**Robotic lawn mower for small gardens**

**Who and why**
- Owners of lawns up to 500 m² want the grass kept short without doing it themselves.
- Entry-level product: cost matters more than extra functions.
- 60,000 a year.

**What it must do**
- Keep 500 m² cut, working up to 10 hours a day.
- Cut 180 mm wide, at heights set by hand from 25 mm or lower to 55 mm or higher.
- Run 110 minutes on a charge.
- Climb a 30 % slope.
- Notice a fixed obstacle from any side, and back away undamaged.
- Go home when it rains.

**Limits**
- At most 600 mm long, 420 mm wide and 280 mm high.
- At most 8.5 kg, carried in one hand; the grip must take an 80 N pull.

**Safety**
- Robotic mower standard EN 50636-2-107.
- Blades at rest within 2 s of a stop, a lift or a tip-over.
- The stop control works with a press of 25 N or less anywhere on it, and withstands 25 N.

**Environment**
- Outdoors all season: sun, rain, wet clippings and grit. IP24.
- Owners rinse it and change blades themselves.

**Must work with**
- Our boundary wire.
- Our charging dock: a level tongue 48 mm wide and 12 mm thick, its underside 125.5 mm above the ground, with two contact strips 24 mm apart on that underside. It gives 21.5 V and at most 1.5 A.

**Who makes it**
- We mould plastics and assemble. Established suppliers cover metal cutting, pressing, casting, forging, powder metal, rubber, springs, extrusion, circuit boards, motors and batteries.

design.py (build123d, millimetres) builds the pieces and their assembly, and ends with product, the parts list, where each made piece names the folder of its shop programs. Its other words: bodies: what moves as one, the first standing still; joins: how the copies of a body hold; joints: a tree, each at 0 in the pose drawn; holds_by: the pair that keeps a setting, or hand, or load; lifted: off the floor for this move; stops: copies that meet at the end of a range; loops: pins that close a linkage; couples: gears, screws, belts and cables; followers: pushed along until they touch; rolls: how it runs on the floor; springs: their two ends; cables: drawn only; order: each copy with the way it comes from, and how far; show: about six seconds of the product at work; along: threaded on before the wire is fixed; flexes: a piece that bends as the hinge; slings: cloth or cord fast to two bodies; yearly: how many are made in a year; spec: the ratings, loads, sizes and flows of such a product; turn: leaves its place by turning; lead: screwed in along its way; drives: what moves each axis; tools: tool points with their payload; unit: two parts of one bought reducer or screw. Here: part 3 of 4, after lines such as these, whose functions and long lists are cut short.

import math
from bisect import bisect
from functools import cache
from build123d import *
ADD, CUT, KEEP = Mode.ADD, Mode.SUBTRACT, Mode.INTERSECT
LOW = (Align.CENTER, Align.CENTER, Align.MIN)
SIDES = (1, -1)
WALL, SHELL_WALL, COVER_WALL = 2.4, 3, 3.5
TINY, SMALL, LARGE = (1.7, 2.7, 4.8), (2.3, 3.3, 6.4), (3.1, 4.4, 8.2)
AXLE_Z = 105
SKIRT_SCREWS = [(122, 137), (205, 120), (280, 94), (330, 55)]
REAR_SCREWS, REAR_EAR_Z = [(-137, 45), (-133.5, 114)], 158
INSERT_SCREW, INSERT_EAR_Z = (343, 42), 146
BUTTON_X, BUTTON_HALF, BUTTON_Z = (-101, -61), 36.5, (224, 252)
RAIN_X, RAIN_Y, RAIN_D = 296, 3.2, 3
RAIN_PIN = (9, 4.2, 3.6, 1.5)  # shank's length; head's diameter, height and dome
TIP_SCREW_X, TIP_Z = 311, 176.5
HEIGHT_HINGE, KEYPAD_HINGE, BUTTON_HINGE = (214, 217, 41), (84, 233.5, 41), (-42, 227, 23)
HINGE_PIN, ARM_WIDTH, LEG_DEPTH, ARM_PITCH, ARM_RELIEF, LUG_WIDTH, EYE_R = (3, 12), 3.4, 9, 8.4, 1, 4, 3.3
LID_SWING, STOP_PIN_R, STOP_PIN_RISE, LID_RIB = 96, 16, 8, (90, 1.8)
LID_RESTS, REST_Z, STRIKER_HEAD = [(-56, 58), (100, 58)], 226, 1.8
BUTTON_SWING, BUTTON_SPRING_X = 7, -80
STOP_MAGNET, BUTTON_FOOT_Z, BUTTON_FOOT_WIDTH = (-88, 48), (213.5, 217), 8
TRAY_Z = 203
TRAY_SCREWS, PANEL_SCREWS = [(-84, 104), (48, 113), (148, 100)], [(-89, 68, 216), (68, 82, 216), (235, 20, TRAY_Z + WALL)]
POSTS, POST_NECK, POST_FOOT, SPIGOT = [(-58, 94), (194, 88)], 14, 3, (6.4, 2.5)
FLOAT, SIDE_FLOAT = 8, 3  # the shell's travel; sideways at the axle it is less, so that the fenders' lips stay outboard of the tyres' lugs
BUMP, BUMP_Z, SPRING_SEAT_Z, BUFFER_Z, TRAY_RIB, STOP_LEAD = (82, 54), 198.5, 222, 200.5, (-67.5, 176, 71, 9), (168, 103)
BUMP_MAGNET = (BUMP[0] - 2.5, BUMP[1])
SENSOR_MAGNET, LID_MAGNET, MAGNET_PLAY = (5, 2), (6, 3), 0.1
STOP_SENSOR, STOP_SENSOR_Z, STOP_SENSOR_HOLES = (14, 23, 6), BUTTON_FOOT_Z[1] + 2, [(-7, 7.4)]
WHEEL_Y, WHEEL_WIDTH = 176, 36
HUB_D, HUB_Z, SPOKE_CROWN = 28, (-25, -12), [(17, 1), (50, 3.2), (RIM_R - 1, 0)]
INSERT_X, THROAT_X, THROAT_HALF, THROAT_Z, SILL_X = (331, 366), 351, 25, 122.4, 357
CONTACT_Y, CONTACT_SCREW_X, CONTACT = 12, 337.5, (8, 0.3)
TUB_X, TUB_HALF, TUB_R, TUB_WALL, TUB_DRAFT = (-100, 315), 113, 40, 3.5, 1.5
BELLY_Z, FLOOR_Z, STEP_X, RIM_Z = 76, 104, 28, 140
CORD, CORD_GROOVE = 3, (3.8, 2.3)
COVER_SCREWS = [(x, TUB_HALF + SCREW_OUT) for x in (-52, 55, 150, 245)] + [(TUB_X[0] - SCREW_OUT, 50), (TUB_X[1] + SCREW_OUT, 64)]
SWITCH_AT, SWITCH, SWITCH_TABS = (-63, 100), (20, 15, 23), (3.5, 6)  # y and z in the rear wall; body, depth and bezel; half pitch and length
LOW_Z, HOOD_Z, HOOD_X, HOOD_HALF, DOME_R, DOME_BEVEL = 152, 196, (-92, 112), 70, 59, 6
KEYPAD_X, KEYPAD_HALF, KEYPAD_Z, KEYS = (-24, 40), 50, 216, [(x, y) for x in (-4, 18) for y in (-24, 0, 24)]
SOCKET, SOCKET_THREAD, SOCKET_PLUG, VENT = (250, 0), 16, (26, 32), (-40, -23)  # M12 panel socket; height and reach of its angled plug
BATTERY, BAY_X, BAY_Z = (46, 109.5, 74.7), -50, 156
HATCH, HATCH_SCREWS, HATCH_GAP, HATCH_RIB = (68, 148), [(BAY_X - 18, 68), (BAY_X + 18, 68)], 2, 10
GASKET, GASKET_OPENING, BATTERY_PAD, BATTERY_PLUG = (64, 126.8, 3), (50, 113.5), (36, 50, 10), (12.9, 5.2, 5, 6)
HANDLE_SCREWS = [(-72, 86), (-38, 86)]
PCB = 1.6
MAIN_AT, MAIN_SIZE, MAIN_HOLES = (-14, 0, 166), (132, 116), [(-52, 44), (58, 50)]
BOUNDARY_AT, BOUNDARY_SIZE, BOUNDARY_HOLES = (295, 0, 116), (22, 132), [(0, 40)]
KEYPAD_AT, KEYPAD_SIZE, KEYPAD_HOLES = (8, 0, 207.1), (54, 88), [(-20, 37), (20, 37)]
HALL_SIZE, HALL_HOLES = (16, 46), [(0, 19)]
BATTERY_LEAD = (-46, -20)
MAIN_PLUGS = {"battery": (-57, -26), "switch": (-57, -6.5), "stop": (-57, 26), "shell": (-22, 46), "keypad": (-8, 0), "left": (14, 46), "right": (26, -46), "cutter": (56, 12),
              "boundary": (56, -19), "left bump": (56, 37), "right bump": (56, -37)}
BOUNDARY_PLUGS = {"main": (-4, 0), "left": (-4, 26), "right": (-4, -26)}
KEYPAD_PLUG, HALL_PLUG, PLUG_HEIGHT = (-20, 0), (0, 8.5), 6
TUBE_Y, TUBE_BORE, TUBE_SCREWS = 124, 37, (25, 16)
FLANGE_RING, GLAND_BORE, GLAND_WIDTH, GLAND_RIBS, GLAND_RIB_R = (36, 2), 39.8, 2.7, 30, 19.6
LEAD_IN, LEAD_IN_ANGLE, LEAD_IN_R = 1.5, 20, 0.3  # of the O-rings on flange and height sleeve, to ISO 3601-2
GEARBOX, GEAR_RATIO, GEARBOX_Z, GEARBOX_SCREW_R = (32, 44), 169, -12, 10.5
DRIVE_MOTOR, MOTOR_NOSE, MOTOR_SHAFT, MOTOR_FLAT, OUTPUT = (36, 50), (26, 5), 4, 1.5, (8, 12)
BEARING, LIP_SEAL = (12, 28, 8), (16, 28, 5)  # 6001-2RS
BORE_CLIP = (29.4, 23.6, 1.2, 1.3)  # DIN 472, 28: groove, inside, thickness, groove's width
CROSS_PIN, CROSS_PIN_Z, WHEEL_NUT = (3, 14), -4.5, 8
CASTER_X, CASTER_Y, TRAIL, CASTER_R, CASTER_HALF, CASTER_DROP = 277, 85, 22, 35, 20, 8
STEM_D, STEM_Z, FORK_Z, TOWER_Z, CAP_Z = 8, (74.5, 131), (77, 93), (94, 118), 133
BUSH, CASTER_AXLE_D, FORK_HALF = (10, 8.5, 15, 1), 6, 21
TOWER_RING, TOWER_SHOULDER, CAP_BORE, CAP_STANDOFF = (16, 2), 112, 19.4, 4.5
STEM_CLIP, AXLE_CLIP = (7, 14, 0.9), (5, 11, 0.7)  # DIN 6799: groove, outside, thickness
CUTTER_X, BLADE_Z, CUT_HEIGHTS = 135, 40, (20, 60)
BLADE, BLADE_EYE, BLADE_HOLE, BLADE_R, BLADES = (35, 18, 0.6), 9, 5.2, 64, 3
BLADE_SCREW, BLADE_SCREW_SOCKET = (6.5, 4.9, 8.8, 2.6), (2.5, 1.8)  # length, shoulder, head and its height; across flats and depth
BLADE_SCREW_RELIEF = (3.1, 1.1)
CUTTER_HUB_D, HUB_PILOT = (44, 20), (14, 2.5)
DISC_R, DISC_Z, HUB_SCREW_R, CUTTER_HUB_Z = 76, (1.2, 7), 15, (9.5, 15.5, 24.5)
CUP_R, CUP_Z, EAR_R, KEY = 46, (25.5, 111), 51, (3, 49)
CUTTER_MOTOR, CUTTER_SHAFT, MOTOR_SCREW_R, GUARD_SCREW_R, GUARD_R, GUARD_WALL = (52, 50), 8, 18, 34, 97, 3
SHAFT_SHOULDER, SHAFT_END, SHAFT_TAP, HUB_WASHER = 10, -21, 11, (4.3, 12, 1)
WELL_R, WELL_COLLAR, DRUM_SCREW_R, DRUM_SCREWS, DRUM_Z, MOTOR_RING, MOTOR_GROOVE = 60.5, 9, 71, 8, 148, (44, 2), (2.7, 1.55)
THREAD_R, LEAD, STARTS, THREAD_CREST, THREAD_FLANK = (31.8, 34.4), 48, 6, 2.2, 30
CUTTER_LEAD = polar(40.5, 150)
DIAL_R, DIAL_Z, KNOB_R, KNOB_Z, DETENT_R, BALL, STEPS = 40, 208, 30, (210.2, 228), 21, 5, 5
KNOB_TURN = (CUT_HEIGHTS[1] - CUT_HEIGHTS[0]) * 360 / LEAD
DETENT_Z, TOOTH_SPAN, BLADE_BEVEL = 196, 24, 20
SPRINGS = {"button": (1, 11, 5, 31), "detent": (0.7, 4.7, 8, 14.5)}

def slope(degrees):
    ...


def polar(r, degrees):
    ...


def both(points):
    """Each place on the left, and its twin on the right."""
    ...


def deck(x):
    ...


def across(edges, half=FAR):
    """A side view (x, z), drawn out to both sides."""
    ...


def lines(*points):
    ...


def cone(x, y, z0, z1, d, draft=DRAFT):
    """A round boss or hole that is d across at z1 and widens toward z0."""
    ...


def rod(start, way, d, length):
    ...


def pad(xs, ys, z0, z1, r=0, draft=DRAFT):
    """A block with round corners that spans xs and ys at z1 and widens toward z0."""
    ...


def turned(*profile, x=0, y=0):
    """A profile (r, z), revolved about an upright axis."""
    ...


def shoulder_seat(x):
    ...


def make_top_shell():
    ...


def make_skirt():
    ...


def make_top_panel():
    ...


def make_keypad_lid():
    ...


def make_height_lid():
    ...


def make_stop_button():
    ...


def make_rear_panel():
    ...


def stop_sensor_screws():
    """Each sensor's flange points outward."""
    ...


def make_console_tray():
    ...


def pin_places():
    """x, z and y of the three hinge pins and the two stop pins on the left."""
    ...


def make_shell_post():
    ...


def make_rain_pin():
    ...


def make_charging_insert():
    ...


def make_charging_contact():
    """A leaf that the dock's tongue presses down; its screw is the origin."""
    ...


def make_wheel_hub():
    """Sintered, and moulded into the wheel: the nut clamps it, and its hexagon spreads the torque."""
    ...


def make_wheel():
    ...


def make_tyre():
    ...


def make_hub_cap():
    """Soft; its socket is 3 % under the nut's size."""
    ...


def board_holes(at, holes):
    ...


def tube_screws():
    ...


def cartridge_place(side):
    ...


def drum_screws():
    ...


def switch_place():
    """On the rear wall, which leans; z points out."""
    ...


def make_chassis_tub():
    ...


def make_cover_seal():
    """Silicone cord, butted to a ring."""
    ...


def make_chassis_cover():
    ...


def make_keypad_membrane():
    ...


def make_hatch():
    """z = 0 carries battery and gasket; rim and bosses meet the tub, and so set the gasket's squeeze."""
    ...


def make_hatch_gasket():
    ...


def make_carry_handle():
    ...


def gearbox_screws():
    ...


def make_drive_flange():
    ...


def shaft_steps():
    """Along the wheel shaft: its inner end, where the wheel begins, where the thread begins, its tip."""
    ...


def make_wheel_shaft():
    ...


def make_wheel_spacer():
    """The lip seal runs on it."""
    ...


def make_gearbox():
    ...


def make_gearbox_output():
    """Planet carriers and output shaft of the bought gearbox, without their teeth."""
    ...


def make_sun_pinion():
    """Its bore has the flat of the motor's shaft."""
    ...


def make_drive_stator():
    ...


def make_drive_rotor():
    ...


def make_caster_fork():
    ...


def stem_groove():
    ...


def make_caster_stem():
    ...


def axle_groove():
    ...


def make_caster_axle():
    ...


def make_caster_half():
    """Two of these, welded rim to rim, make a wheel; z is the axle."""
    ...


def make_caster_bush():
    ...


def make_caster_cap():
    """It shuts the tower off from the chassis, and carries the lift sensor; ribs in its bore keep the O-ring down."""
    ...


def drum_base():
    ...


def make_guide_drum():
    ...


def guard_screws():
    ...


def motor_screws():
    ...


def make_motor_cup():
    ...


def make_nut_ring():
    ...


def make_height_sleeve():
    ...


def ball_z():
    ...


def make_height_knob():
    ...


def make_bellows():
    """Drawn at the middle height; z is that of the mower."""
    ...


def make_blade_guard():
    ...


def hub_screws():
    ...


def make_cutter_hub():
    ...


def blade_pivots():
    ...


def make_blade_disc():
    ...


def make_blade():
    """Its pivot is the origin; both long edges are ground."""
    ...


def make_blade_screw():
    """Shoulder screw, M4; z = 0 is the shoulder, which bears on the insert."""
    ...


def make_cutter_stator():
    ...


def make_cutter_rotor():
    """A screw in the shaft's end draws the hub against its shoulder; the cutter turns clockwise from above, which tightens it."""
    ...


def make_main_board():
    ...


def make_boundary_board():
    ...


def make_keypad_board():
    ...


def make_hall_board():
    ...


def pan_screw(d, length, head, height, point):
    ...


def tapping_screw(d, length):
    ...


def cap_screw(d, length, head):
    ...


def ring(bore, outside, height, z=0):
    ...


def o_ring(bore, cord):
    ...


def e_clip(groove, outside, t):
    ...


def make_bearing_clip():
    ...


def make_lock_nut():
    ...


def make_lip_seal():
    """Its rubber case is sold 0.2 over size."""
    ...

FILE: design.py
def make_battery_plug():
    """MR30, three poles; z = 0 is the top of the pack."""
    length, width, inside, outside = BATTERY_PLUG
    return pad((-length / 2, length / 2), (-width / 2, width / 2), -inside, outside, 2.5, 0)


def make_battery():
    with BuildPart() as pack:
        Box(*BATTERY, align=LOW)
        fillet(pack.edges(), 3)
        add(make_battery_plug().translate((BATTERY_LEAD[0] - BAY_X, BATTERY_LEAD[1], BATTERY[2])), mode=CUT)
    return pack.part


def hexagon(across_flats, z0, z1):
    with BuildPart() as part:
        with BuildSketch(Plane.XY.offset(z0)):
            RegularPolygon(across_flats / 2, 6, major_radius=False)
        extrude(amount=z1 - z0)
    return part.part


def make_shell_socket():
    """M12 panel socket (IEC 61076-2-101) on an M16 x 1.5 neck; z = 0 is its sealing face."""
    with BuildPart() as socket:
        add([cone(0, 0, -10, 0, SOCKET_THREAD, 0), cone(0, 0, 0, 1, 20, 0), hexagon(17, 1, 4), cone(0, 0, 4, 12, 14.5, 0)])
        add(cone(0, 0, 4, 12, 12, 0), mode=CUT)
    return socket.part


def make_socket_nut():
    return hexagon(19, 0, 2.8) - cone(0, 0, 0, 2.8, SOCKET_THREAD, 0)


def make_shell_plug():
    """Angled M12 plug, drawn from the socket's sealing face; its lead leaves along y."""
    z, reach = SOCKET_PLUG
    with BuildPart() as plug:
        add([cone(0, 0, 5, 12, 12, 0), cone(0, 0, 12, 19, 14.5, 0), cone(0, 0, 19, z + 6, 13, 0), rod((0, 0, z), (0, 1, 0), 10, reach - 10), rod((0, 0, z), (0, 1, 0), 7.5, reach)])
    return plug.part


def make_stop_sensor():
    """Sealed Hall switch with a flange; it senses through its underside, at the origin."""
    length, width, height = STOP_SENSOR
    with BuildPart() as sensor:
        add([pad((-4, 4), (-width / 2, width / 2), 0, height, draft=0), pad((4 - length, 0), (-width / 2, width / 2), 0, height / 2, draft=0)])
        add([cone(x, y, -1, height, SMALL[1], 0) for x, y in both(STOP_SENSOR_HOLES)], mode=CUT)
    return sensor.part


def make_main_switch():
    """Snap-in rocker switch for a 20.2 hole, with a sealing lip on its bezel; z = 0 is the wall's face. The rocker moves under its boot and is not drawn"""
    (d, depth, bezel), (apart, tab), catch = SWITCH, SWITCH_TABS, -TUB_WALL - 0.05
    with BuildPart() as switch:
        add(turned((0, -depth), (d / 2 - 0.5, -depth), (d / 2, 0.5 - depth), (d / 2, 0), (bezel / 2, 0), (bezel / 2, 2.5), (d / 2 - 1, 3), (d / 2 - 3, 6), (0, 6.5)))
        add([across(lines(*[(side * r, z) for r, z in ((d / 2 - 1, catch), (d / 2 + 0.6, catch), (d / 2 - 1, catch - 8), (d / 2 - 1, catch))]), 2) for side in SIDES])
        add([pad((side * apart - 0.4, side * apart + 0.4), (-2.4, 2.4), -depth - tab, 1 - depth, draft=0) for side in SIDES])
    return switch.part


def make_vent():
    with BuildPart() as vent:
        Cylinder(9.5, 0.3, align=LOW)
    return vent.part


# ---------------------------------------------------------------- springs, as tubes of their fitted length
def make_button_spring():
    return ring(SPRINGS["button"][1] - 2 * SPRINGS["button"][0], SPRINGS["button"][1], BUTTON_SPRING)


def make_detent_spring():
    return ring(SPRINGS["detent"][1] - 2 * SPRINGS["detent"][0], SPRINGS["detent"][1], DETENT_SPRING)


# ---------------------------------------------------------------- the mower
HEADING = Rot(0, 0, -90)


def up(x, y, z):
    return HEADING * Pos(x, y, z)


def down(x, y, z):
    return up(x, y, z) * Rot(180, 0, 0)


def sideways(x, y, z, side):
    """A piece's z points to this side."""
    return up(x, y, z) * Rot(-90 * side, 0, 0)


def at(x, y, z):
    """A place or direction in the mower, as the product's frame has it."""
    return [y, -x, z]


def copies(name, count, first=1):
    return [f"{name}-{k}" for k in range(first, first + count)]


HALL_Z = HOOD_Z - COVER_WALL - 2
BUTTON_SPRING = BUTTON_Z[1] - WALL - SPRING_SEAT_Z
DETENT_SPRING = ball_z() - BALL / 2 - DETENT_Z
HUB_END = CUTTER_HUB_Z[0] - HUB_PILOT[1]
HATCH_Z = BELLY_Z - HATCH_GAP
BATTERY_TOP = HATCH_Z + BATTERY[2]
POST_BENDS = LOW_Z + 2, TRAY_Z + WALL / 2
POST_LEAN = round(math.degrees(math.asin(FLOAT / (POST_BENDS[1] - POST_BENDS[0]))))

if __name__ == "__main__":
    large, small, tiny = tapping_screw(3.9, 13), tapping_screw(2.9, 9.5), tapping_screw(2.2, 6.5)
    m4, m3 = pan_screw(4, 8, 8, 3.1, 0.5), cap_screw(3, 8, 5.5)
    magnet, lid_magnet, pin = [cone(0, 0, 0, length, d, 0) for d, length in (SENSOR_MAGNET, LID_MAGNET, HINGE_PIN)]
    pins = [sideways(x, side * (y - HINGE_PIN[1] / 2), z, side) for x, z, y in pin_places() for side in SIDES]
    axles = [HEADING * cartridge_place(side) for side in SIDES]
    hubs = [axle * Pos(0, 0, WHEEL_Y - TUBE_Y) for axle in axles]
    motors = [axle * Pos(0, 0, GEARBOX_Z - GEARBOX[1]) for axle in axles]
    stems = [up(CASTER_X, side * CASTER_Y, 0) for side in SIDES]
    rollers = [sideways(CASTER_X - TRAIL, side * CASTER_Y, CASTER_R, -side) for side in SIDES]
    cutter, well = up(CUTTER_X, 0, BLADE_Z), up(CUTTER_X, 0, 0)
    pivots = [cutter * Rot(0, 0, k * 360 / BLADES) * Pos(BLADE_R, 0, 0) for k in range(BLADES)]
    halls = [up(CASTER_X, side * CASTER_Y, CAP_Z + CAP_STANDOFF) * Rot(0, 0, 90) for side in SIDES] + [down(BUMP[0], side * BUMP[1], HALL_Z) * Rot(0, 0, -90 * side) for side in SIDES]
    flip = Rot(180, 0, 0)

    def each(piece, places):
        return [place * piece for place in places]

    assembly = Compound(children=[
        HEADING * make_chassis_tub(),  # Chassis tub-1
        HEADING * make_chassis_cover(),  # Chassis cover-1
        up(0, 0, RIM_Z - CORD_GROOVE[1] / 2) * make_cover_seal(),  # Cover seal-1
        *each(large, [up(x, y, RIM_Z + TUB_WALL) for x, y in both(COVER_SCREWS)]),  # Cover screw
        HEADING * make_carry_handle(),  # Carry handle-1
        *each(large, [down(x, y, BELLY_Z - 2.8) for x, y in both(HANDLE_SCREWS)]),  # Handle screw
        up(BAY_X, 0, HATCH_Z) * make_battery(),  # Battery-1
        up(*BATTERY_LEAD, BATTERY_TOP) * make_battery_plug(),  # Battery plug-1
        up(BAY_X, BATTERY_PAD[1] / 2 - 8, (BATTERY_TOP + BAY_Z) / 2) * Box(*BATTERY_PAD),  # Battery pad-1
        up(BAY_X, 0, HATCH_Z) * make_hatch(),  # Battery hatch-1
        up(BAY_X, 0, HATCH_Z + (HATCH_GAP - GASKET[2]) / 2) * make_hatch_gasket(),  # Hatch gasket-1
        *each(large, [down(x, y, HATCH_Z - 3) for x, y in both(HATCH_SCREWS)]),  # Hatch screw
        up(*SOCKET, LOW_Z) * make_shell_socket(),  # Shell socket-1
        down(*SOCKET, LOW_Z - COVER_WALL) * make_socket_nut(),  # Socket nut-1
        up(*SOCKET, LOW_Z) * make_shell_plug(),  # Shell plug-1
        up(*VENT, HOOD_Z) * make_vent(),  # Vent-1
        HEADING * switch_place() * make_main_switch(),  # Main switch-1
        up(*MAIN_AT) * make_main_board(),  # Main board-1
        *each(small, [up(x, y, MAIN_AT[2] + PCB) for x, y in board_holes(MAIN_AT, MAIN_HOLES)]),  # Main board screw
        up(*BOUNDARY_AT) * make_boundary_board(),  # Boundary board-1
        *each(small, [up(x, y, BOUNDARY_AT[2] + PCB) for x, y in board_holes(BOUNDARY_AT, BOUNDARY_HOLES)]),  # Boundary board screw
        up(*KEYPAD_AT) * make_keypad_board(),  # Keypad board-1
        *each(tiny, [down(x, y, KEYPAD_AT[2]) for x, y in board_holes(KEYPAD_AT, KEYPAD_HOLES)]),  # Keypad screw
        up(sum(KEYPAD_X) / 2, 0, KEYPAD_Z) * make_keypad_membrane(),  # Keypad membrane-1
        *each(make_hall_board(), halls),  # Hall board
        *each(tapping_screw(2.9, 13), [hall * Pos(x, y, PCB) for hall in halls[:2] for x, y in both(HALL_HOLES)]),  # Caster cap screw
        *each(small, [hall * Pos(x, y, PCB) for hall in halls[2:] for x, y in both(HALL_HOLES)]),  # Hall board screw
        *each(make_drive_flange(), axles),  # Drive flange
        *each(large, [axle * Pos(x, y, 3) for axle in axles for x, y in tube_screws()]),  # Flange screw
        *each(o_ring(*FLANGE_RING), [axle * Pos(0, 0, -LEAD_IN - GLAND_WIDTH / 2) for axle in axles]),  # Flange O-ring
        *each(make_gearbox(), [axle * Pos(0, 0, GEARBOX_Z) for axle in axles]),  # Gearbox
        *each(make_gearbox_output(), [axle * Pos(0, 0, GEARBOX_Z) for axle in axles]),  # Gearbox output
        *each(make_sun_pinion(), motors),  # Sun pinion
        *each(make_drive_stator(), motors),  # Drive motor
        *each(make_drive_rotor(), motors),  # Drive rotor
        *each(m3, [axle * Pos(x, y, GEARBOX_Z + 3) for axle in axles for x, y in gearbox_screws()]),  # Gearbox screw
        *each(make_wheel_shaft(), axles),  # Wheel shaft
        *each(ring(CROSS_PIN[0] - 1.2, *CROSS_PIN), [axle * Pos(-CROSS_PIN[1] / 2, 0, CROSS_PIN_Z) * Rot(0, 90, 0) for axle in axles]),  # Cross pin
        *each(ring(BEARING[0], 17.1, BEARING[2]), [axle * Pos(0, 0, k * BEARING[2]) for axle in axles for k in (0, 1)]),  # Bearing inner
        *each(ring(17.2, *BEARING[1:]), [axle * Pos(0, 0, k * BEARING[2]) for axle in axles for k in (0, 1)]),  # Bearing outer
        *each(make_wheel_spacer(), [axle * Pos(0, 0, 2 * BEARING[2]) for axle in axles]),  # Wheel spacer
        *each(make_bearing_clip(), [axle * Pos(0, 0, 2 * BEARING[2] + 0.05) for axle in axles]),  # Bearing clip
        *each(make_lip_seal(), [axle * Pos(0, 0, 2 * BEARING[2] + BORE_CLIP[3] + 0.2) for axle in axles]),  # Lip seal
        *each(make_wheel_hub(), hubs),  # Wheel hub
        *each(make_wheel(), hubs),  # Drive wheel
        *each(make_tyre(), hubs),  # Tyre
        *each(ring(8.4, 16, 1.6), [hub * Pos(0, 0, HUB_Z[1]) for hub in hubs]),  # Wheel washer
        *each(make_lock_nut(), [hub * Pos(0, 0, HUB_Z[1] + 1.6) for hub in hubs]),  # Wheel nut
        *each(make_hub_cap(), hubs),  # Hub cap
        *each(make_caster_bush(), [stem * place for stem in stems for place in (Pos(0, 0, TOWER_Z[1]), Pos(0, 0, TOWER_Z[0]) * flip)]),  # Caster bush
        *each(make_caster_fork(), stems),  # Caster fork
        *each(make_caster_stem(), stems),  # Caster stem
        *each(e_clip(*STEM_CLIP), [stem * Pos(0, 0, stem_groove()) * Rot(0, 0, 90 * side) for stem, side in zip(stems, SIDES)]),  # Stem clip
        *each(magnet, [stem * Pos(0, 0, STEM_Z[1] - SENSOR_MAGNET[1]) for stem in stems]),  # Lift magnet
        *each(o_ring(*TOWER_RING), [stem * Pos(0, 0, TOWER_SHOULDER + TOWER_RING[1] / 2) for stem in stems]),  # Tower O-ring
        *each(make_caster_cap(), [stem * Pos(0, 0, CAP_Z) for stem in stems]),  # Caster cap
        *each(make_caster_half(), [roller * turn for roller in rollers for turn in (Rot(), Rot(0, 180, 0))]),  # Caster wheel half
        *each(make_caster_axle(), [roller * Pos(0, 0, -FORK_HALF - 3.8) for roller in rollers]),  # Caster axle
        *each(e_clip(*AXLE_CLIP), [roller * Pos(0, 0, axle_groove() - FORK_HALF - 3.8) for roller in rollers]),  # Axle clip
        well * make_guide_drum(),  # Guide drum-1
        *each(large, [well * Pos(x, y, drum_base() + 3) for x, y in drum_screws()]),  # Drum screw
        well * make_bellows(),  # Bellows-1
        well * make_height_sleeve(),  # Height sleeve-1
        well * Pos(0, 0, DIAL_Z - 10.65) * o_ring(17, 2),  # Sleeve O-ring-1
        well * make_height_knob(),  # Height knob-1
        well * Pos(0, 0, KNOB_Z[0] + 11.9) * large,  # Knob screw-1
        well * Pos(-DETENT_R, 0, ball_z()) * Sphere(BALL / 2),  # Detent ball-1
        well * Pos(-DETENT_R, 0, DETENT_Z) * make_detent_spring(),  # Detent spring-1
        cutter * make_motor_cup(),  # Motor cup-1
        cutter * make_nut_ring(),  # Nut ring-1
        *each(small, [cutter * Pos(side * EAR_R, 0, CUP_Z[1] + WALL) for side in SIDES]),  # Nut ring screw
        cutter * Pos(0, 0, CUP_Z[0] + 3 - MOTOR_GROOVE[1] / 2) * o_ring(*MOTOR_RING),  # Motor O-ring-1
        cutter * Pos(0, 0, CUP_Z[0] + 3) * make_cutter_stator(),  # Cutter motor-1
        cutter * Pos(0, 0, CUP_Z[0] + 3) * make_cutter_rotor(),  # Cutter rotor-1
        *each(m4, [cutter * Pos(x, y, CUP_Z[0]) * flip for x, y in motor_screws()]),  # Motor screw
        cutter * make_blade_guard(),  # Blade guard-1
        *each(large, [cutter * Pos(x, y, CUP_Z[0] - GUARD_WALL) * flip for x, y in guard_screws()]),  # Guard screw
        cutter * make_cutter_hub(),  # Cutter hub-1
        cutter * Pos(9.5, 0, sum(CUTTER_HUB_Z[1:]) / 2) * Rot(0, 90, 0) * cap_screw(4, 6, 0),  # Hub set screw-1
        cutter * Pos(0, 0, HUB_END) * flip * ring(*HUB_WASHER),  # Hub washer-1
        cutter * Pos(0, 0, HUB_END - HUB_WASHER[2]) * flip * pan_screw(4, 10, 8, 3.1, 0.5),  # Hub screw-1
        cutter * make_blade_disc(),  # Blade disc-1
        *each(m4, [cutter * Pos(x, y, DISC_Z[1]) * flip for x, y in hub_screws()]),  # Disc screw
        *each(ring(4, 5, 6, -6), [pivot * Pos(0, 0, DISC_Z[0]) * flip for pivot in pivots]),  # Blade insert
        *each(make_blade(), pivots),  # Blade
        *each(make_blade_screw(), [pivot * Pos(0, 0, DISC_Z[0]) * flip for pivot in pivots]),  # Blade screw
        *each(make_shell_post(), [up(x, y, LOW_Z) for x, y in both(POSTS)]),  # Shell post
        *each(ring(4.3, 9, 0.8), [up(x, y, LOW_Z + SPIGOT[1]) for x, y in both(POSTS)]),  # Post washer
        *each(large, [up(x, y, LOW_Z + SPIGOT[1] + 0.8) for x, y in both(POSTS)]),  # Post screw
        HEADING * make_top_shell(),  # Top shell-1
        HEADING * make_skirt(),  # Skirt-1
        *each(small, [down(x, y, shoulder_seat(x) - WALL) for x, y in both(SKIRT_SCREWS)]),  # Skirt screw
        HEADING * make_rear_panel(),  # Rear panel-1
        *each(small, [down(x, y, REAR_EAR_Z - WALL) for x, y in both(REAR_SCREWS)]),  # Rear panel screw
        HEADING * make_top_panel(),  # Top panel-1
        *each(small, [down(x, y, z - WALL) for x, y, z in both(PANEL_SCREWS)] + [down(TIP_SCREW_X, 0, TIP_Z - 2)]),  # Top panel screw
        *each(make_rain_pin(), [up(RAIN_X, side * RAIN_Y, round(deck(RAIN_X)) - 1.5) for side in SIDES]),  # Rain pin
        HEADING * make_console_tray(),  # Console tray-1
        *each(large, [down(x, y, TRAY_Z) for x, y in both(TRAY_SCREWS)]),  # Tray screw
        *each(magnet, [up(x, y, BUMP_Z) for x, y in both([BUMP_MAGNET])]),  # Bump magnet
        *each(lid_magnet, [down(x, y, REST_Z) for x, y in both(LID_RESTS)]),  # Lid magnet
        *each(make_stop_sensor(), [up(STOP_MAGNET[0], side * STOP_MAGNET[1], STOP_SENSOR_Z) * Rot(0, 0, -90 * side) for side in SIDES]),  # Stop sensor
        *each(small, [up(x, y, STOP_SENSOR_Z + STOP_SENSOR[2] / 2) for x, y in stop_sensor_screws()]),  # Stop sensor screw
        HEADING * make_height_lid(),  # Height lid-1
        HEADING * make_keypad_lid(),  # Keypad lid-1
        *each(tiny, [down(x, y, REST_Z + STRIKER_HEAD) for x, y in both(LID_RESTS)]),  # Striker screw
        HEADING * make_stop_button(),  # Stop button-1
        *each(magnet, [down(x, y, BUTTON_FOOT_Z[1]) for x, y in both([STOP_MAGNET])]),  # Stop magnet
        up(BUTTON_SPRING_X, 0, SPRING_SEAT_Z) * make_button_spring(),  # Button spring-1
        *each(pin, pins[:6]),  # Hinge pin
        *each(pin, pins[6:]),  # Lid stop pin
        HEADING * make_charging_insert(),  # Charging insert-1
        *each(small, [down(x, y, INSERT_EAR_Z - WALL) for x, y in both([INSERT_SCREW])]),  # Insert screw
        *each(make_charging_contact(), [up(CONTACT_SCREW_X, side * CONTACT_Y, THROAT_Z) for side in SIDES]),  # Charging contact
        *each(small, [up(CONTACT_SCREW_X, side * CONTACT_Y, THROAT_Z + CONTACT[1]) for side in SIDES]),  # Contact screw
    ])

GREEN, BLACK, RED, GREY = "#2f7d4b plastic", "#2e2e30 plastic", "#e3192c plastic", "#55575a plastic"
UP, DOWN, LEFT, RIGHT, AHEAD, BEHIND = at(0, 0, 1), at(0, 0, -1), at(0, 1, 0), at(0, -1, 0), at(1, 0, 0), at(-1, 0, 0)
NAMES, OUTWARD = ("left", "right"), (LEFT, RIGHT)
MOTOR = "brushless motor 18 V 20 W 6100 rpm, 36 mm, with Hall sensors"
BALL_BEARING = "sealed ball bearing 6001-2RS, 12 x 28 x 8"
REDUCER = "planetary gearbox 32 mm, three stages, 169:1, 4.5 Nm"
CUTTER = "brushless motor 18 V 50 W 3100 rpm, 52 mm, with Hall sensors, two sealed ball bearings and a stepped, tapped shaft"


def made(name, material, finish, **more):
    return {name: {"folder": name.lower().replace(" ", "_"), "material": material, "finish": finish, **more}}


def bought(kind, *names, **more):
    return {name: {"bought": kind, **more} for name in names}


def thread(male, d, pitch, start, end):
    return {"male": male, "d": d, "pitch": pitch, "from": list(start), "to": list(end)}


def put(names, way=None, travel=30):
    return {"put": [names] if isinstance(names, str) else names, **({"from": way, "travel": travel} if way else {})}


def group(name, *steps):
    return {"group": name, "steps": list(steps)}


def cable(d, cores, finish, *points):
    """Points as (body, place, direction), in the mower's frame."""
    return {"d": d, "cores": cores, "finish": finish, "through": [[body, at(*place), at(*way)] for body, place, way in points]}


def plug(name):
    x, y = MAIN_PLUGS[name]
    return MAIN_AT[0] + x, MAIN_AT[1] + y, MAIN_AT[2] + PCB + PLUG_HEIGHT


def over_edge(name):
    """From a socket at the main board's side, over its edge and down."""
    (x, y, z), r = plug(name), 9.4
    side = 1 if y > 0 else -1
    return [((x, y, z), (0, 0, 1)), ((x, y + side * r, z + r), (0, side, 0)), ((x, y + side * 2 * r, z), (0, 0, -1)), ((x, y + side * 2 * r, z - 10), (0, 0, -1))]


def bent(r, *corners):
    """Places and directions along a lead that runs from corner to corner, in bends of radius r."""
    corners = [Vector(corner) for corner in corners]
    ways = [(b - a).normalized() for a, b in zip(corners, corners[1:])]
    points = [(corners[0], ways[0])]
    for corner, a, b in zip(corners[1:], ways, ways[1:]):
        reach = r * slope(a.get_angle(b) / 2)
        points += [(corner - a * reach, a), (corner + b * reach, b)]
    points.append((corners[-1], ways[-1]))
    return [[[round(v, 2) for v in vector] for vector in point] for k, point in enumerate(points) if k == 0 or (point[0] - points[k - 1][0]).length > 0.01]


def lead(d, cores, finish, *corners):
    """A lead that stays in the chassis."""
    return cable(d, cores, finish, *[("chassis", *point) for point in bent(3 * d + 0.2, *corners)])


def battery_wire(d, finish, pin):
    """Its loop lets the pack come 130 out of its bay, to be unplugged there."""
    (x, y), (px, py, pz) = BATTERY_LEAD, plug("battery")
    x, py, z = x - 3.5 * pin, py + 3.96 * pin, pz + 12.4 + 2.6 * pin
    return lead(d, 1, finish, (x, y, BATTERY_TOP - BATTERY_PLUG[2]), (x, y, z), (6, y, z), (6, -45, z), (px, -45, z), (px, py, z), (px, py, pz))


def switch_wire(pin):
    """From a tab of the main switch, round the battery's bay and up behind the main board."""
    (x, y, z), (px, py, pz) = (switch_place() * Pos(pin * SWITCH_TABS[0], 0, -SWITCH[1] - SWITCH_TABS[1])).position, plug("switch")
    turn, over, behind, py = x + 11 - 2 * pin, 126 - 2 * pin, px - 14, py + 1.98 * pin
    return lead(2.2, 1, "red rubber", (x, y, z), (turn, y, z), (turn, y, over), (behind, y, over), (behind, py, over), (behind, py, pz + 10), (px, py, pz + 10), (px, py, pz))


def keypad_ribbon():
    """Folded twice, so that the cover can be raised by 180 to plug it in."""
    (x, y, z), end = plug("keypad"), KEYPAD_AT[0] + KEYPAD_PLUG[0]
    low, middle, high = [z + 3.5 + 6.5 * k for k in range(3)]
    return lead(1, 6, "grey rubber", (x, y, z), (x, y, low), (32, y, low), (32, y, middle), (-62, y, middle), (-62, y, high), (end, y, high), (end, y, KEYPAD_AT[2] - PLUG_HEIGHT))


def bump_lead(side):
    """It hangs in a loop beside the cutter's drum, so that the cover can be raised by 180 to plug it in."""
    (x, y, z), end, wall, top = plug(f"{NAMES[side < 0]} bump"), BUMP[0] + side * HALL_PLUG[1], side * 62, HALL_Z - 4
    return lead(2, 3, "white rubber", (x, y, z), (x, y, z + 8), (x, wall, z + 8), (x, wall, 122), (end, wall, 122), (end, wall, top - 14), (end, y, top - 14), (end, y, top), (end, side * (BUMP[1] - 4), top))


def stop_lead(side):
    """From the angled plug, up through a notch of the tray, and along it to a stop sensor."""
    (x, y), (sx, sy), z, top = STOP_LEAD, STOP_MAGNET, 155.6 + 1.3 * side, STOP_SENSOR_Z + STOP_SENSOR[2] / 2
    start = [(SOCKET[0] - 26, -SOCKET_PLUG[1], z), (SOCKET[0] - 26, -48, z)] + ([(206, -48, z + 3), (206, 46, z + 9)] if side > 0 else [])
    way = [(x, y - 21, 178), (x, y, 190), (x, y, 212), (x, y - 16, 212), (120, y - 16, 208), (60, y - 10, 208), (-30, 80, 208), (sx + 19.5, 80, top - 2), (sx + 19.5, sy, top), (sx + STOP_SENSOR[1] / 2, sy, top)]
    return shell_wire(2.4, 3, "black rubber", z, *bent(7.4, *start, *[(a, side * b, c) for a, b, c in way])[1:])


def shell_wire(d, cores, finish, z, *points):
    """From the angled plug to something on the shell; it lies in a loop at the height z, so that the shell can be lifted to unplug it."""
    x, reach = SOCKET[0], SOCKET_PLUG[1]
    slack = [((x, reach, LOW_Z + SOCKET_PLUG[0]), (0, 1, 0)), ((x - 13, reach + 18, z + 9), (-1, 0, -0.5)), ((x - 26, reach, z), (0, -1, 0)), ((x - 26, -reach, z), (0, -1, 0))]
    return cable(d, cores, finish, *[("chassis", *point) for point in slack], *[("shell", *point) for point in points])


def drive_steps(k):
    n, out = k + 1, OUTWARD[k]
    return [group(f"{NAMES[k]} cartridge", put([f"Gearbox-{n}", f"Gearbox output-{n}", f"Sun pinion-{n}"]), put([f"Drive motor-{n}", f"Drive rotor-{n}"], OUTWARD[1 - k]),
                  put(f"Wheel shaft-{n}", out), put(f"Cross pin-{n}", AHEAD),
                  put(f"Drive flange-{n}", out, 80), put(copies("Gearbox screw", 3, 3 * k + 1), out, 70),
                  *[put([f"Bearing inner-{b}", f"Bearing outer-{b}"], out, 60) for b in (2 * k + 1, 2 * k + 2)],
                  put(f"Bearing clip-{n}", out, 45), put(f"Wheel spacer-{n}", out, 45), put(f"Lip seal-{n}", out, 45), put(f"Flange O-ring-{n}", OUTWARD[1 - k], 120)),
            put(f"@{NAMES[k]} cartridge", out, 120), put(copies("Flange screw", 4, 4 * k + 1), out)]


def caster_steps(k):
    n, out, inward = k + 1, OUTWARD[k], OUTWARD[1 - k]
    return [put(f"Caster bush-{2 * k + 1}", UP), put(f"Caster bush-{2 * k + 2}", DOWN),
            group(f"{NAMES[k]} roller", put(f"Caster wheel half-{2 * k + 1}"), put(f"Caster wheel half-{2 * k + 2}", out)),
            group(f"{NAMES[k]} caster", put(f"Caster fork-{n}"), put(f"Caster stem-{n}", DOWN, 110), put(f"Lift magnet-{n}", UP), put(f"@{NAMES[k]} roller", DOWN, 50),
                  put(f"Caster axle-{n}", out, 60), put(f"Axle clip-{n}", BEHIND, 15)),
            put(f"@{NAMES[k]} caster", DOWN, 60), put(f"Stem clip-{n}", inward, 15), put(f"Tower O-ring-{n}", UP), put(f"Caster cap-{n}", UP), put(f"Hall board-{n}", UP),
            put(copies("Caster cap screw", 2, 2 * k + 1), UP)]


def wheel_steps(k):
    n, out = k + 1, OUTWARD[k]
    # The wheel is moulded round its hub; the tyre is moulded onto the wheel, not pushed on
    return [group(f"{NAMES[k]} wheel", put(f"Wheel hub-{n}"), put(f"Drive wheel-{n}", out, 45), put(f"Tyre-{n}", out, 45)), put(f"@{NAMES[k]} wheel", out, 45),
            put(f"Wheel washer-{n}", out), put(f"Wheel nut-{n}", out), put(f"Hub cap-{n}", out)]


def pin_steps(name, n):
    return [put(f"{name}-{n}", LEFT, 110), put(f"{name}-{n + 1}", RIGHT, 110)]


def side_cables(side):
    name, c = NAMES[side < 0], "chassis"
    bx, by = BOUNDARY_AT[0] + BOUNDARY_PLUGS[name][0], BOUNDARY_PLUGS[name][1]
    rear = TUBE_Y + GEARBOX_Z - GEARBOX[1] - DRIVE_MOTOR[1]
    return [cable(3, 8, "black rubber", (c, (0, side * rear, AXLE_Z + 11), (0, -side, 0)), (c, (0, side * (rear - 12), AXLE_Z + 23), (0, 0, 1)), (c, (0, side * rear, AXLE_Z + 35), (0, side, 0)),
                  (c, (0, side * 46, 142), (0, side, 0.1)), *[(c, place, tuple(-v for v in way)) for place, way in over_edge(name)[::-1]]),
            cable(2, 3, "white rubber", (c, (bx, by, BOUNDARY_AT[2] + PCB + PLUG_HEIGHT), (0, 0, 1)), (c, (bx - 6, side * 48, 142), (0, side, 0)),
                  (c, (CASTER_X - HALL_PLUG[1], side * (CASTER_Y - 4), CAP_Z + CAP_STANDOFF + 4), (0, side, 0))),
            # Ring terminals under the contact screws, and crimp sockets on the rain pins, are not drawn
            shell_wire(1.6, 1, "red rubber" if side > 0 else "black rubber", 160 + side, ((250, -56, 161 + side), (1, 0, 0)), ((278, -30, 162 + side), (0.5, 1, 0)), ((306, side * CONTACT_Y, 164), (1, 0.2, 0)),
                       ((320, side * CONTACT_Y, 156), (0.4, 0, -1)), ((327, side * CONTACT_Y, 143), (1, 0, -1)), ((CONTACT_SCREW_X - 1, side * CONTACT_Y, THROAT_Z + 3), (0.6, 0, -1))),
            shell_wire(1, 1, "white rubber", 164 + side, ((250, -54, 165 + side), (1, 0, 0)), ((282, -20, 168 + side), (0.7, 1, 0)), ((RAIN_X, side * RAIN_Y, round(deck(RAIN_X)) - 1.5 - RAIN_PIN[0]), (0, 0, 1)))]

def socket_lead(d, cores, lane, *start):
    """From the main board along the left wall to the shell's socket."""
    return cable(d, cores, "black rubber", *[("chassis", *point) for point in (
        *start, ((-14, 86, 130 - lane), (1, 0.6, 0)), ((60, 100, 128 - lane), (1, 0, 0)), ((200, 98, 128 - lane), (1, -0.3, 0)),
        ((SOCKET[0] - 4, 26, 128 - lane), (0.3, -1, 0)), ((SOCKET[0], 2 - lane, LOW_Z - 10), (0, 0, 1)))])


product = {
    "name": "Robotic lawn mower",
    "yearly": 60000,
    "pieces": {
        **made("Top shell", "ASA", GREEN), **made("Skirt", "ASA", BLACK), **made("Rear panel", "ASA", BLACK), **made("Top panel", "ASA", BLACK), **made("Console tray", "ASA", BLACK),
        **made("Height lid", "ASA", BLACK), **made("Keypad lid", "ASA", GREEN), **made("Stop button", "ASA", RED), **made("Button spring", "stainless steel 304", "stainless steel"),
        **made("Rain pin", "stainless steel 304", "stainless steel"), **made("Charging insert", "PC-ABS V0", BLACK), **made("Charging contact", "phosphor bronze", "nickel"),
        **made("Shell post", "rubber EPDM", "black rubber"), **made("Chassis tub", "PP-GF30", BLACK), **made("Chassis cover", "ABS", GREY), **made("Carry handle", "PP-GF30", BLACK),
        **made("Battery hatch", "PP-GF30", BLACK), **made("Hatch gasket", "foam", "dark grey foam"), **made("Keypad membrane", "PET", "light grey plastic"),
        **made("Main board", "FR4", "green"), **made("Boundary board", "FR4", "green"), **made("Keypad board", "FR4", "green"), **made("Hall board", "FR4", "green"),
        **made("Drive flange", "PA6-GF30", BLACK), **made("Wheel spacer", "stainless steel 303", "stainless steel"),
        **made("Wheel shaft", "stainless steel 303", "stainless steel", threads=[thread(True, WHEEL_NUT, 1.25, (0, 0, shaft_steps()[3]), (0, 0, shaft_steps()[2] + 2))]),
        **made("Wheel hub", "sintered stainless steel", "stainless steel"), **made("Drive wheel", "PP-GF30", BLACK), **made("Tyre", "TPE", BLACK), **made("Hub cap", "TPE", BLACK),
        **made("Caster fork", "PA6-GF30", BLACK), **made("Caster stem", "stainless steel 304", "stainless steel"), **made("Caster axle", "stainless steel 304", "stainless steel"),
        **made("Caster wheel half", "PP", BLACK), **made("Caster cap", "PP", BLACK),
        **made("Guide drum", "acetal (POM)", "white plastic"), **made("Motor cup", "PA6-GF30", BLACK), **made("Nut ring", "PA6", GREY), **made("Height sleeve", "acetal (POM)", "white plastic"),
        **made("Height knob", "acetal (POM)", RED), **made("Detent spring", "stainless steel 304", "stainless steel"), **made("Bellows", "rubber EPDM", "black rubber"),
        **made("Blade guard", "PP-GF30", BLACK), **made("Cutter hub", "aluminium 6061-T6", "aluminium"), **made("Blade disc", "PA6-GF30", GREY), **made("Blade", "stainless steel 420", "stainless steel"),
        **made("Blade screw", "stainless steel 304", "stainless steel", threads=[thread(True, 4, 0.7, (0, 0, -BLADE_SCREW[0]), (0, 0, -BLADE_SCREW_RELIEF[1]))]),
        **bought("TAPPING 3.9x13", "Cover screw", "Handle screw", "Hatch screw", "Flange screw", "Drum screw", "Knob screw", "Guard screw", "Post screw", "Tray screw", finish="stainless steel"),
        **bought("TAPPING 2.9x9.5", "Main board screw", "Boundary board screw", "Hall board screw", "Nut ring screw", "Skirt screw", "Rear panel screw", "Top panel screw", "Insert screw",
                 "Contact screw", "Stop sensor screw", finish="stainless steel"),
        **bought("TAPPING 2.9x13", "Caster cap screw"), **bought("TAPPING 2.2x6.5", "Keypad screw", "Striker screw", finish="zinc steel"),
        # These five kinds, and the blade screws, have a locking patch on their threads
        **bought("ISO4762 M3x8", "Gearbox screw"), **bought("ISO7045 M4x8", "Motor screw", "Disc screw", finish="stainless steel"), **bought("ISO4026 M4x6", "Hub set screw", finish="stainless steel"),
        **bought("ISO7045 M4x10", "Hub screw", finish="stainless steel"),
        **bought("large washer ISO 7093 4.3 x 12 x 1", "Hub washer", material="stainless steel 304", finish="stainless steel", grams=0.8),
        **bought("INSERT M4x6", "Blade insert"), **bought("ISO7040 M8", "Wheel nut", finish="stainless steel"),
        **bought("ISO7089 M8", "Wheel washer", finish="stainless steel"), **bought("ISO7089 M4", "Post washer", finish="stainless steel"),
        # Their slit and grooves are not drawn
        **bought("spring pin ISO 8752 3 x 14", "Cross pin", material="spring steel", finish="blackened steel", grams=0.5),
        **bought("grooved pin ISO 8742 3 x 12", "Hinge pin", "Lid stop pin", material="stainless steel 303", finish="stainless steel", grams=0.7),
        **bought("retaining ring DIN 472 28 x 1.2", "Bearing clip", material="spring steel", finish="blackened steel", grams=2, flexible=True),
        **bought("DIN6799 7", "Stem clip"), **bought("DIN6799 5", "Axle clip", finish="stainless steel"), **bought("BALL 5", "Detent ball"),
        **bought(BALL_BEARING, "Bearing inner", material="steel", finish="steel", grams=7), **bought(BALL_BEARING, "Bearing outer", material="steel", finish="steel", grams=15),
        **bought("ORING 36x2", "Flange O-ring"), **bought("ORING 17x2", "Sleeve O-ring"), **bought("ORING 16x2", "Tower O-ring"), **bought("ORING 44x2", "Motor O-ring"),
        **bought("MAGNET 6x3", "Lid magnet"), **bought("MAGNET 5x2", "Lift magnet", "Bump magnet", "Stop magnet"),
        **bought("shaft lip seal 16 x 28 x 5 NBR", "Lip seal", material="rubber NBR", finish="black rubber", grams=4),
        **bought("flanged plain bush 8.3 x 10 x 9.5, acetal", "Caster bush", material="acetal (POM)", finish="white plastic", grams=0.5),
        **bought("silicone sealing cord 3 mm", "Cover seal", material="silicone", finish="white rubber", grams=10),
        **bought("M12 panel socket, 8 poles, 30 V 2 A, IP67, with its own sealing ring", "Shell socket", material="brass", finish="nickel", grams=16,
                 threads=[thread(True, SOCKET_THREAD, 1.5, (0, 0, -10), (0, 0, 0)), thread(False, 12, 1, (0, 0, 12), (0, 0, 4))]),
        **bought("flat nut M16 x 1.5", "Socket nut", material="brass", finish="nickel", grams=2.5, threads=[thread(False, SOCKET_THREAD, 1.5, (0, 0, 0), (0, 0, 2.8))]),
        **bought("M12 angled plug, 8 poles, 30 V 2 A, IP67, with coupling nut and moulded-on lead", "Shell plug", material="TPU", finish=BLACK, grams=14, threads=[thread(True, 12, 1, (0, 0, 5), (0, 0, 12))]),
        **bought("MR30 plug, 3 poles, 15 A", "Battery plug", material="PA6", finish="yellow plastic", grams=1.5),
        **bought("sealed Hall switch with flange and lead, 3 to 24 V, on at 28 mT, off at 22 mT", "Stop sensor", material="PA6-GF30", finish=BLACK, grams=3),
        **bought("round snap-in rocker switch 20 mm with sealing boot, 24 V DC 10 A, IP65", "Main switch", material="PA6", finish=BLACK, grams=6),
        **bought("self-adhesive acoustic membrane vent, 19 mm", "Vent", material="PET", finish="white plastic", grams=0.1),
        **bought("self-adhesive foam pad 50 x 36 x 10", "Battery pad", material="foam", finish="dark grey foam", grams=2),
        **bought("lithium-ion battery pack 18 V (20 V max) 2 Ah, 5 x 18650, with protection board, thermistor and socket", "Battery", material="ABS", finish="#27508c plastic", grams=400),
        **bought(REDUCER, "Gearbox", material="steel", finish="blackened steel", grams=110,
                 threads=[*[thread(False, 3, 0.5, (x, y, 0), (x, y, -6)) for x, y in gearbox_screws()], thread(False, MOTOR_NOSE[0], 1, (0, 0, -GEARBOX[1]), (0, 0, MOTOR_NOSE[1] - GEARBOX[1]))]),
        **bought(REDUCER, "Gearbox output", material="steel", finish="steel", grams=90), **bought(REDUCER, "Sun pinion", material="steel", finish="steel", grams=2),
        **bought(MOTOR, "Drive motor", material="steel", finish="zinc steel", grams=170, threads=[thread(True, MOTOR_NOSE[0], 1, (0, 0, MOTOR_NOSE[1]), (0, 0, 0))]),
        **bought(MOTOR, "Drive rotor", material="steel", finish="steel", grams=60),
        **bought(CUTTER, "Cutter motor", material="steel", finish="zinc steel", grams=370, threads=[thread(False, 4, 0.7, (x, y, 0), (x, y, 7)) for x, y in motor_screws()]),
        **bought(CUTTER, "Cutter rotor", material="steel", finish="steel", grams=130, threads=[thread(False, 4, 0.7, (0, 0, SHAFT_END), (0, 0, SHAFT_END + SHAFT_TAP))]),
    },
    "bodies": {
        "chassis": ["Chassis tub-1"],
        "shell": ["Top shell-1", "Skirt-1", "Rear panel-1", "Top panel-1", "Console tray-1", *copies("Bump magnet", 2), "Button spring-1", "Charging insert-1", *copies("Skirt screw", 8),
                  *copies("Rear panel screw", 4), *copies("Top panel screw", 7), *copies("Rain pin", 2), *copies("Tray screw", 6), *copies("Hinge pin", 6), *copies("Lid stop pin", 4), *copies("Lid magnet", 4),
                  *copies("Stop sensor", 2), *copies("Stop sensor screw", 4), *copies("Insert screw", 2), *copies("Charging contact", 2), *copies("Contact screw", 2)],
        "rear posts": copies("Shell post", 2), "front posts": copies("Shell post", 2, 3),
        "height lid": ["Height lid-1", *copies("Striker screw", 2, 3)], "keypad lid": ["Keypad lid-1", *copies("Striker screw", 2)], "stop button": ["Stop button-1", *copies("Stop magnet", 2)],
        "knob": ["Height knob-1", "Knob screw-1", "Height sleeve-1", "Sleeve O-ring-1"], "ball": ["Detent ball-1"],
        "carriage": ["Motor cup-1", "Nut ring-1", "Cutter motor-1", "Motor O-ring-1", "Blade guard-1", "Bellows-1", *copies("Nut ring screw", 2), *copies("Motor screw", 4), *copies("Guard screw", 3)],
        "disc": ["Cutter rotor-1", "Cutter hub-1", "Hub set screw-1", "Hub washer-1", "Hub screw-1", "Blade disc-1", *copies("Disc screw", 3), *copies("Blade insert", BLADES), *copies("Blade screw", BLADES)],
        **{f"blade {n}": [f"Blade-{n}"] for n in range(1, BLADES + 1)},
        **{f"{name} wheel": [f"{piece}-{k + 1}" for piece in ("Drive wheel", "Wheel hub", "Tyre", "Hub cap", "Wheel nut", "Wheel washer", "Wheel shaft", "Wheel spacer", "Cross pin", "Gearbox output")]
           + copies("Bearing inner", 2, 2 * k + 1) for k, name in enumerate(NAMES)},
        **{f"{name} rotor": [f"Drive rotor-{k + 1}", f"Sun pinion-{k + 1}"] for k, name in enumerate(NAMES)},
        **{f"{name} fork": [f"{piece}-{k + 1}" for piece in ("Caster fork", "Caster stem", "Stem clip", "Lift magnet", "Caster axle", "Axle clip")] for k, name in enumerate(NAMES)},
        **{f"{name} roller": copies("Caster wheel half", 2, 2 * k + 1) for k, name in enumerate(NAMES)},
    },
    "joins": [
        *[[f"{a}-{n}", f"{b}-{n}", how] for n in (1, 2) for a, b, how in (("Tyre", "Drive wheel", "overmould"), ("Drive wheel", "Wheel hub", "overmould"),
                                                                          ("Hub cap", "Wheel nut", "press"), ("Cross pin", "Wheel shaft", "press"),
                                                                          ("Sun pinion", "Drive rotor", "glue"), ("Lip seal", "Drive flange", "press"), ("Bearing clip", "Drive flange", "snap"),
                                                                          ("Caster stem", "Caster fork", "press"), ("Lift magnet", "Caster stem", "glue"))],
        # Sealing compound under each spacer keeps water from creeping along the shaft, past the lip seal
        *[[f"Wheel spacer-{n}", f"Wheel shaft-{n}", "glue"] for n in (1, 2)],
        *[[f"Bearing outer-{n}", f"Drive flange-{(n + 1) // 2}", "press"] for n in range(1, 5)],
        *[[f"Caster wheel half-{n}", f"Caster wheel half-{n + 1}", "weld"] for n in (1, 3)],
        *[[copy, host, "press"] for name, count, host in (("Caster bush", 4, "Chassis tub-1"), ("Hinge pin", 6, "Console tray-1"), ("Lid stop pin", 4, "Console tray-1"), ("Rain pin", 2, "Top panel-1"))
          for copy in copies(name, count)],
        # The knurled inserts are melted in; the battery's plug holds by its three sprung contacts, where its wires end
        *[[copy, "Blade disc-1", "press"] for copy in copies("Blade insert", BLADES)], ["Battery plug-1", "Battery-1", "press"],
        ["Main switch-1", "Chassis tub-1", "snap"],
        *[[copy, "Console tray-1", "glue"] for copy in copies("Lid magnet", 4) + copies("Bump magnet", 2)], *[[copy, "Stop button-1", "glue"] for copy in copies("Stop magnet", 2)],
        *[[f"{a}-1", f"{b}-1", "glue"] for a, b in (("Vent", "Chassis cover"), ("Keypad membrane", "Chassis cover"), ("Battery pad", "Battery"))],
    ],
    "joints": [
        *[joint for name, side in zip(NAMES, SIDES) for joint in (
            {"name": f"{name} drive", "type": "hinge", "on": "chassis", "moves": f"{name} wheel", "at": at(0, side * (TUBE_Y + BEARING[2]), AXLE_Z), "axis": LEFT},
            {"name": f"{name} motor", "type": "hinge", "on": "chassis", "moves": f"{name} rotor", "at": at(0, side * 45, AXLE_Z), "axis": LEFT},
            # A caster swivels without end
            {"name": f"{name} caster", "type": "turn-slide", "on": "chassis", "moves": f"{name} fork", "at": at(CASTER_X, side * CASTER_Y, FLOOR_Z), "axis": UP,
             "range": {"slide": [-CASTER_DROP, 0], "turn": [-180, 180]}, "holds_by": "load", "lifted": True},
            {"name": f"{name} caster wheel", "type": "hinge", "on": f"{name} fork", "moves": f"{name} roller", "at": at(CASTER_X - TRAIL, side * CASTER_Y, CASTER_R), "axis": LEFT})],
        {"name": "knob", "type": "hinge", "on": "chassis", "moves": "knob", "at": at(CUTTER_X, 0, DIAL_Z), "axis": UP, "range": [-KNOB_TURN / 2, KNOB_TURN / 2], "holds_by": ["Detent ball-1", "Height knob-1"]},
        {"name": "detent", "type": "slide", "on": "chassis", "moves": "ball", "at": at(CUTTER_X - DETENT_R, 0, ball_z()), "axis": UP, "range": [-1.5, 0]},
        {"name": "height", "type": "slide", "on": "chassis", "moves": "carriage", "at": at(CUTTER_X, 0, DRUM_Z), "axis": UP, "range": [h - BLADE_Z for h in CUT_HEIGHTS]},
        {"name": "cutter", "type": "hinge", "on": "carriage", "moves": "disc", "at": at(CUTTER_X, 0, BLADE_Z + CUP_Z[0] + 6), "axis": UP},
        *[{"name": f"blade {k + 1}", "type": "hinge", "on": "disc", "moves": f"blade {k + 1}", "at": at(CUTTER_X + x, y, BLADE_Z + 0.3), "axis": UP} for k, (x, y) in enumerate(blade_pivots())],
        # The shell floats on four rubber posts, which bend along their length and sideways as well; here they lean fore and aft about foot and neck
        *[{"name": name, "type": "hinge", "on": on, "moves": moves, "at": at(*POSTS[pair], POST_BENDS[end]), "axis": RIGHT, "range": [-POST_LEAN, POST_LEAN], "flexes": f"Shell post-{2 * pair + 1}"}
          for name, on, moves, pair, end in (("float", "chassis", "rear posts", 0, 0), ("rear necks", "rear posts", "shell", 0, 1), ("front feet", "chassis", "front posts", 1, 0))],
        # Two magnets hold each lid shut; open, its weight keeps it against its stop pins
        *[{"name": name, "type": "hinge", "on": "shell", "moves": name, "at": at(hinge[0], 0, hinge[1]), "axis": LEFT, "range": [0, LID_SWING], "holds_by": "hand"}
          for name, hinge in (("height lid", HEIGHT_HINGE), ("keypad lid", KEYPAD_HINGE))],
        {"name": "stop", "type": "hinge", "on": "shell", "moves": "stop button", "at": at(BUTTON_HINGE[0], 0, BUTTON_HINGE[1]), "axis": RIGHT, "range": [0, BUTTON_SWING]},
    ],
    "loops": [{"between": ["front posts", "shell"], "at": at(*POSTS[1], POST_BENDS[1]), "axis": RIGHT}],
    "stops": [{"joint": "stop", "at": 0, "between": ["Stop button-1", "Top panel-1"]}, {"joint": "stop", "at": BUTTON_SWING, "between": ["Stop button-1", "Console tray-1"]},
              {"joint": "height lid", "at": 0, "between": ["Striker screw-3", "Lid magnet-3"]}, {"joint": "height lid", "at": LID_SWING, "between": ["Height lid-1", "Lid stop pin-1"]},
              {"joint": "keypad lid", "at": 0, "between": ["Striker screw-1", "Lid magnet-1"]}, {"joint": "keypad lid", "at": LID_SWING, "between": ["Keypad lid-1", "Lid stop pin-3"]},
              {"joint": "knob", "at": KNOB_TURN / 2, "between": ["Motor cup-1", "Guide drum-1"]}, {"joint": "knob", "at": -KNOB_TURN / 2, "between": ["Nut ring-1", "Height sleeve-1"]}],
    "couples": [*[{"follows": f"{name} motor", "drive": f"{name} drive", "ratio": GEAR_RATIO, "between": [f"Sun pinion-{k + 1}", f"Gearbox output-{k + 1}"], "unit": True} for k, name in enumerate(NAMES)],
                {"follows": "height", "drive": "knob", "ratio": -LEAD / 360, "between": ["Nut ring-1", "Height sleeve-1"], "starts": STARTS}],
    "followers": [{"joint": "detent", "between": ["Detent ball-1", "Height knob-1"], "toward": 1}],
    "springs": [{"copy": "Button spring-1", "from": ["shell", at(BUTTON_SPRING_X, 0, SPRING_SEAT_Z)], "to": ["stop button", at(BUTTON_SPRING_X, 0, SPRING_SEAT_Z + BUTTON_SPRING)]},
                {"copy": "Detent spring-1", "from": ["chassis", at(CUTTER_X - DETENT_R, 0, DETENT_Z)], "to": ["ball", at(CUTTER_X - DETENT_R, 0, DETENT_Z + DETENT_SPRING)]}],
    "slings": [["Bellows-1", "chassis", "carriage"]],  # a rubber bellows that is clamped to both, and folds without ever coming taut
    "drives": [*[{"joint": f"{name} drive", "by": [f"Drive motor-{k + 1}", f"Drive rotor-{k + 1}"], "rated": 2.5, "peak": 4.5, "speed": 218} for k, name in enumerate(NAMES)],
               {"joint": "cutter", "by": ["Cutter motor-1", "Cutter rotor-1"], "rated": 0.15, "peak": 0.2, "speed": 18600}],
    "tools": [{"on": "Blade disc-1", "at": at(CUTTER_X, 0, BLADE_Z), "payload_kg": 0}],
    "rolls": {"along": AHEAD, "wheels": [[f"{name} drive", f"Tyre-{k + 1}"] for k, name in enumerate(NAMES)] + [[f"{name} caster wheel", f"Caster wheel half-{2 * k + 1}"] for k, name in enumerate(NAMES)]},
    # Rails: 18 V (21 V full) from the battery through a 10 A fuse and the main switch, 1.1 A in work and 8 A at most; 21.5 V from the dock, which limits it to 1.5 A, through the nose contacts, a diode
    # and the charge switch; past that switch, 0.04 A at 12 V wakes a pack that has cut off. 5 V 0.3 A from the step-down converter for the motors' Hall sensors, the buzzer and the regulator;
    # 3.3 V 0.1 A from the regulator for processor, stop latch, keypad, boundary board, Hall boards and stop sensors.
    # Drive motors (2 A peak each) and cutter (4 A peak): a three-phase driver each on the main board, which commutates from the Hall signals and limits the current; an eight-core lead each.
    # Stop button: two sensors, each on only while its magnet rests under it, reach latch and processor through the shell's plug, so a press, a lost magnet, a broken core or an open plug all stop the mower.
    # The latch has all three drivers short their windings at once, opens their supply switch 4 s later, and stays so until the processor arms it anew.
    # The cutter's braking current, 34 A at most, passes through three brake transistors beside its driver, which the same latch turns on.
    # Bump: two linear Hall boards, left and right, to the processor's analogue inputs. Lift: two more to the boundary board, and with its two coil signals by one lead to the processor.
    # Contacts and rain pins: the shell's plug. Keys and lamps: ribbon. Main switch: two wires.
    "cables": [
        *side_cables(1), *side_cables(-1),
        battery_wire(2.2, "black rubber", -1), battery_wire(1.2, "yellow rubber", 0), battery_wire(2.2, "red rubber", 1),
        cable(4, 8, "black rubber", ("chassis", plug("cutter"), (0, 0, 1)), ("chassis", (46, 24, 186), (0.3, 1, 0)), ("chassis", (68, 42, 180), (1, -0.2, -0.3)),
              ("carriage", (CUTTER_X + CUTTER_LEAD[0], CUTTER_LEAD[1], BLADE_Z + CUP_Z[1]), (0, 0, -1)), ("carriage", (CUTTER_X + CUTTER_LEAD[0], CUTTER_LEAD[1], BLADE_Z + 56), (0, 0, -1)),
              ("carriage", (CUTTER_X + polar(26, 150)[0], polar(26, 150)[1], BLADE_Z + 42), (*polar(-1, 150), 0))),
        lead(3, 6, "white rubber", plug("boundary"), (*plug("boundary")[:2], 183), (61, plug("boundary")[1], 183), (58, -34, 114), (66, -84, 114), (135, -102, 124), (200, -98, 124), (262, -22, 136),
             (BOUNDARY_AT[0] + BOUNDARY_PLUGS["main"][0], 0, 136), (BOUNDARY_AT[0] + BOUNDARY_PLUGS["main"][0], 0, BOUNDARY_AT[2] + PCB + PLUG_HEIGHT)),
        socket_lead(3, 4, 0, *over_edge("shell"), ((-36, 65, 150), (0, 0, -1))),
        socket_lead(2, 4, 4, (plug("stop"), (0, 0, 1)), ((-67, 35, 184), (0.5, 1, 0)), ((-46, 54, 184), (0.4, 1, 0)), ((-42, 64, 172), (0, 0, -1)), ((-42, 65, 150), (0, 0, -1))),
        keypad_ribbon(), *[each_side(side) for each_side in (switch_wire, bump_lead, stop_lead) for side in SIDES],
    ],
    "order": [
        put("Chassis tub-1"), put("Bellows-1", UP, 80),
        group("height unit", put("Motor cup-1"), put("Motor O-ring-1", UP, 110), put(["Cutter motor-1", "Cutter rotor-1"], UP, 110), put(copies("Motor screw", 4), DOWN), put("Cutter hub-1", DOWN),
              put("Hub washer-1", DOWN), put("Hub screw-1", DOWN), put("Hub set screw-1", AHEAD, 50),
              put("Guide drum-1", DOWN, 140), put("Nut ring-1", UP, 50), put(copies("Nut ring screw", 2), UP),
              {"put": ["Height sleeve-1"], "from": UP, "travel": 42, "lead": LEAD, "at": at(CUTTER_X, 0, 0)}, put("Sleeve O-ring-1", UP)),
        put("@height unit", UP, 110), put(copies("Drum screw", DRUM_SCREWS), UP), put("Main switch-1", at(-1, 0, -slope(TUB_DRAFT))),
        *drive_steps(0), *drive_steps(1), *caster_steps(0), *caster_steps(1),
        put("Carry handle-1", DOWN), put(copies("Handle screw", 4), DOWN),
        put("Main board-1", UP), put(copies("Main board screw", 4), UP), put("Boundary board-1", UP), put(copies("Boundary board screw", 2), UP), put("Cover seal-1", UP),
        group("cover", put("Chassis cover-1"), put("Keypad board-1", DOWN, 80), put(copies("Keypad screw", 4), DOWN), put(copies("Hall board", 2, 3), DOWN, 60), put(copies("Hall board screw", 4), DOWN),
              put(["Keypad membrane-1", "Shell socket-1", "Vent-1"], UP), put("Socket nut-1", DOWN)),
        put("@cover", UP, 90), put(copies("Cover screw", 12), UP), put("Detent spring-1", UP), put("Detent ball-1", UP), put("Height knob-1", UP), put("Knob screw-1", UP),
        *wheel_steps(0), *wheel_steps(1), put(copies("Shell post", 4), UP), put(copies("Post washer", 4), UP, 70), put(copies("Post screw", 4), UP, 70),
        group("button", put("Stop button-1"), put(copies("Stop magnet", 2), UP)),
        group("keypad lid", put("Keypad lid-1"), put(copies("Striker screw", 2), DOWN)), group("height lid", put("Height lid-1"), put(copies("Striker screw", 2, 3), DOWN)),
        group("console", put("Console tray-1"), put(copies("Bump magnet", 2), DOWN), put(copies("Lid magnet", 4), UP), put("Button spring-1", UP),
              put("@button", UP, 50), *pin_steps("Hinge pin", 5), put(copies("Stop sensor", 2), UP, 40), put(copies("Stop sensor screw", 4), UP, 40),
              put("@keypad lid", UP, 50), *pin_steps("Hinge pin", 3), *pin_steps("Lid stop pin", 3),
              put("@height lid", UP, 50), *pin_steps("Hinge pin", 1), *pin_steps("Lid stop pin", 1)),
        group("panel", put("Top panel-1"), put(copies("Rain pin", 2), UP)),
        group("charger", put("Charging insert-1"), put(copies("Charging contact", 2), UP), put(copies("Contact screw", 2), UP)),
        group("skirt", put("Skirt-1"), put("@charger", DOWN, 110), put(copies("Insert screw", 2), DOWN)),
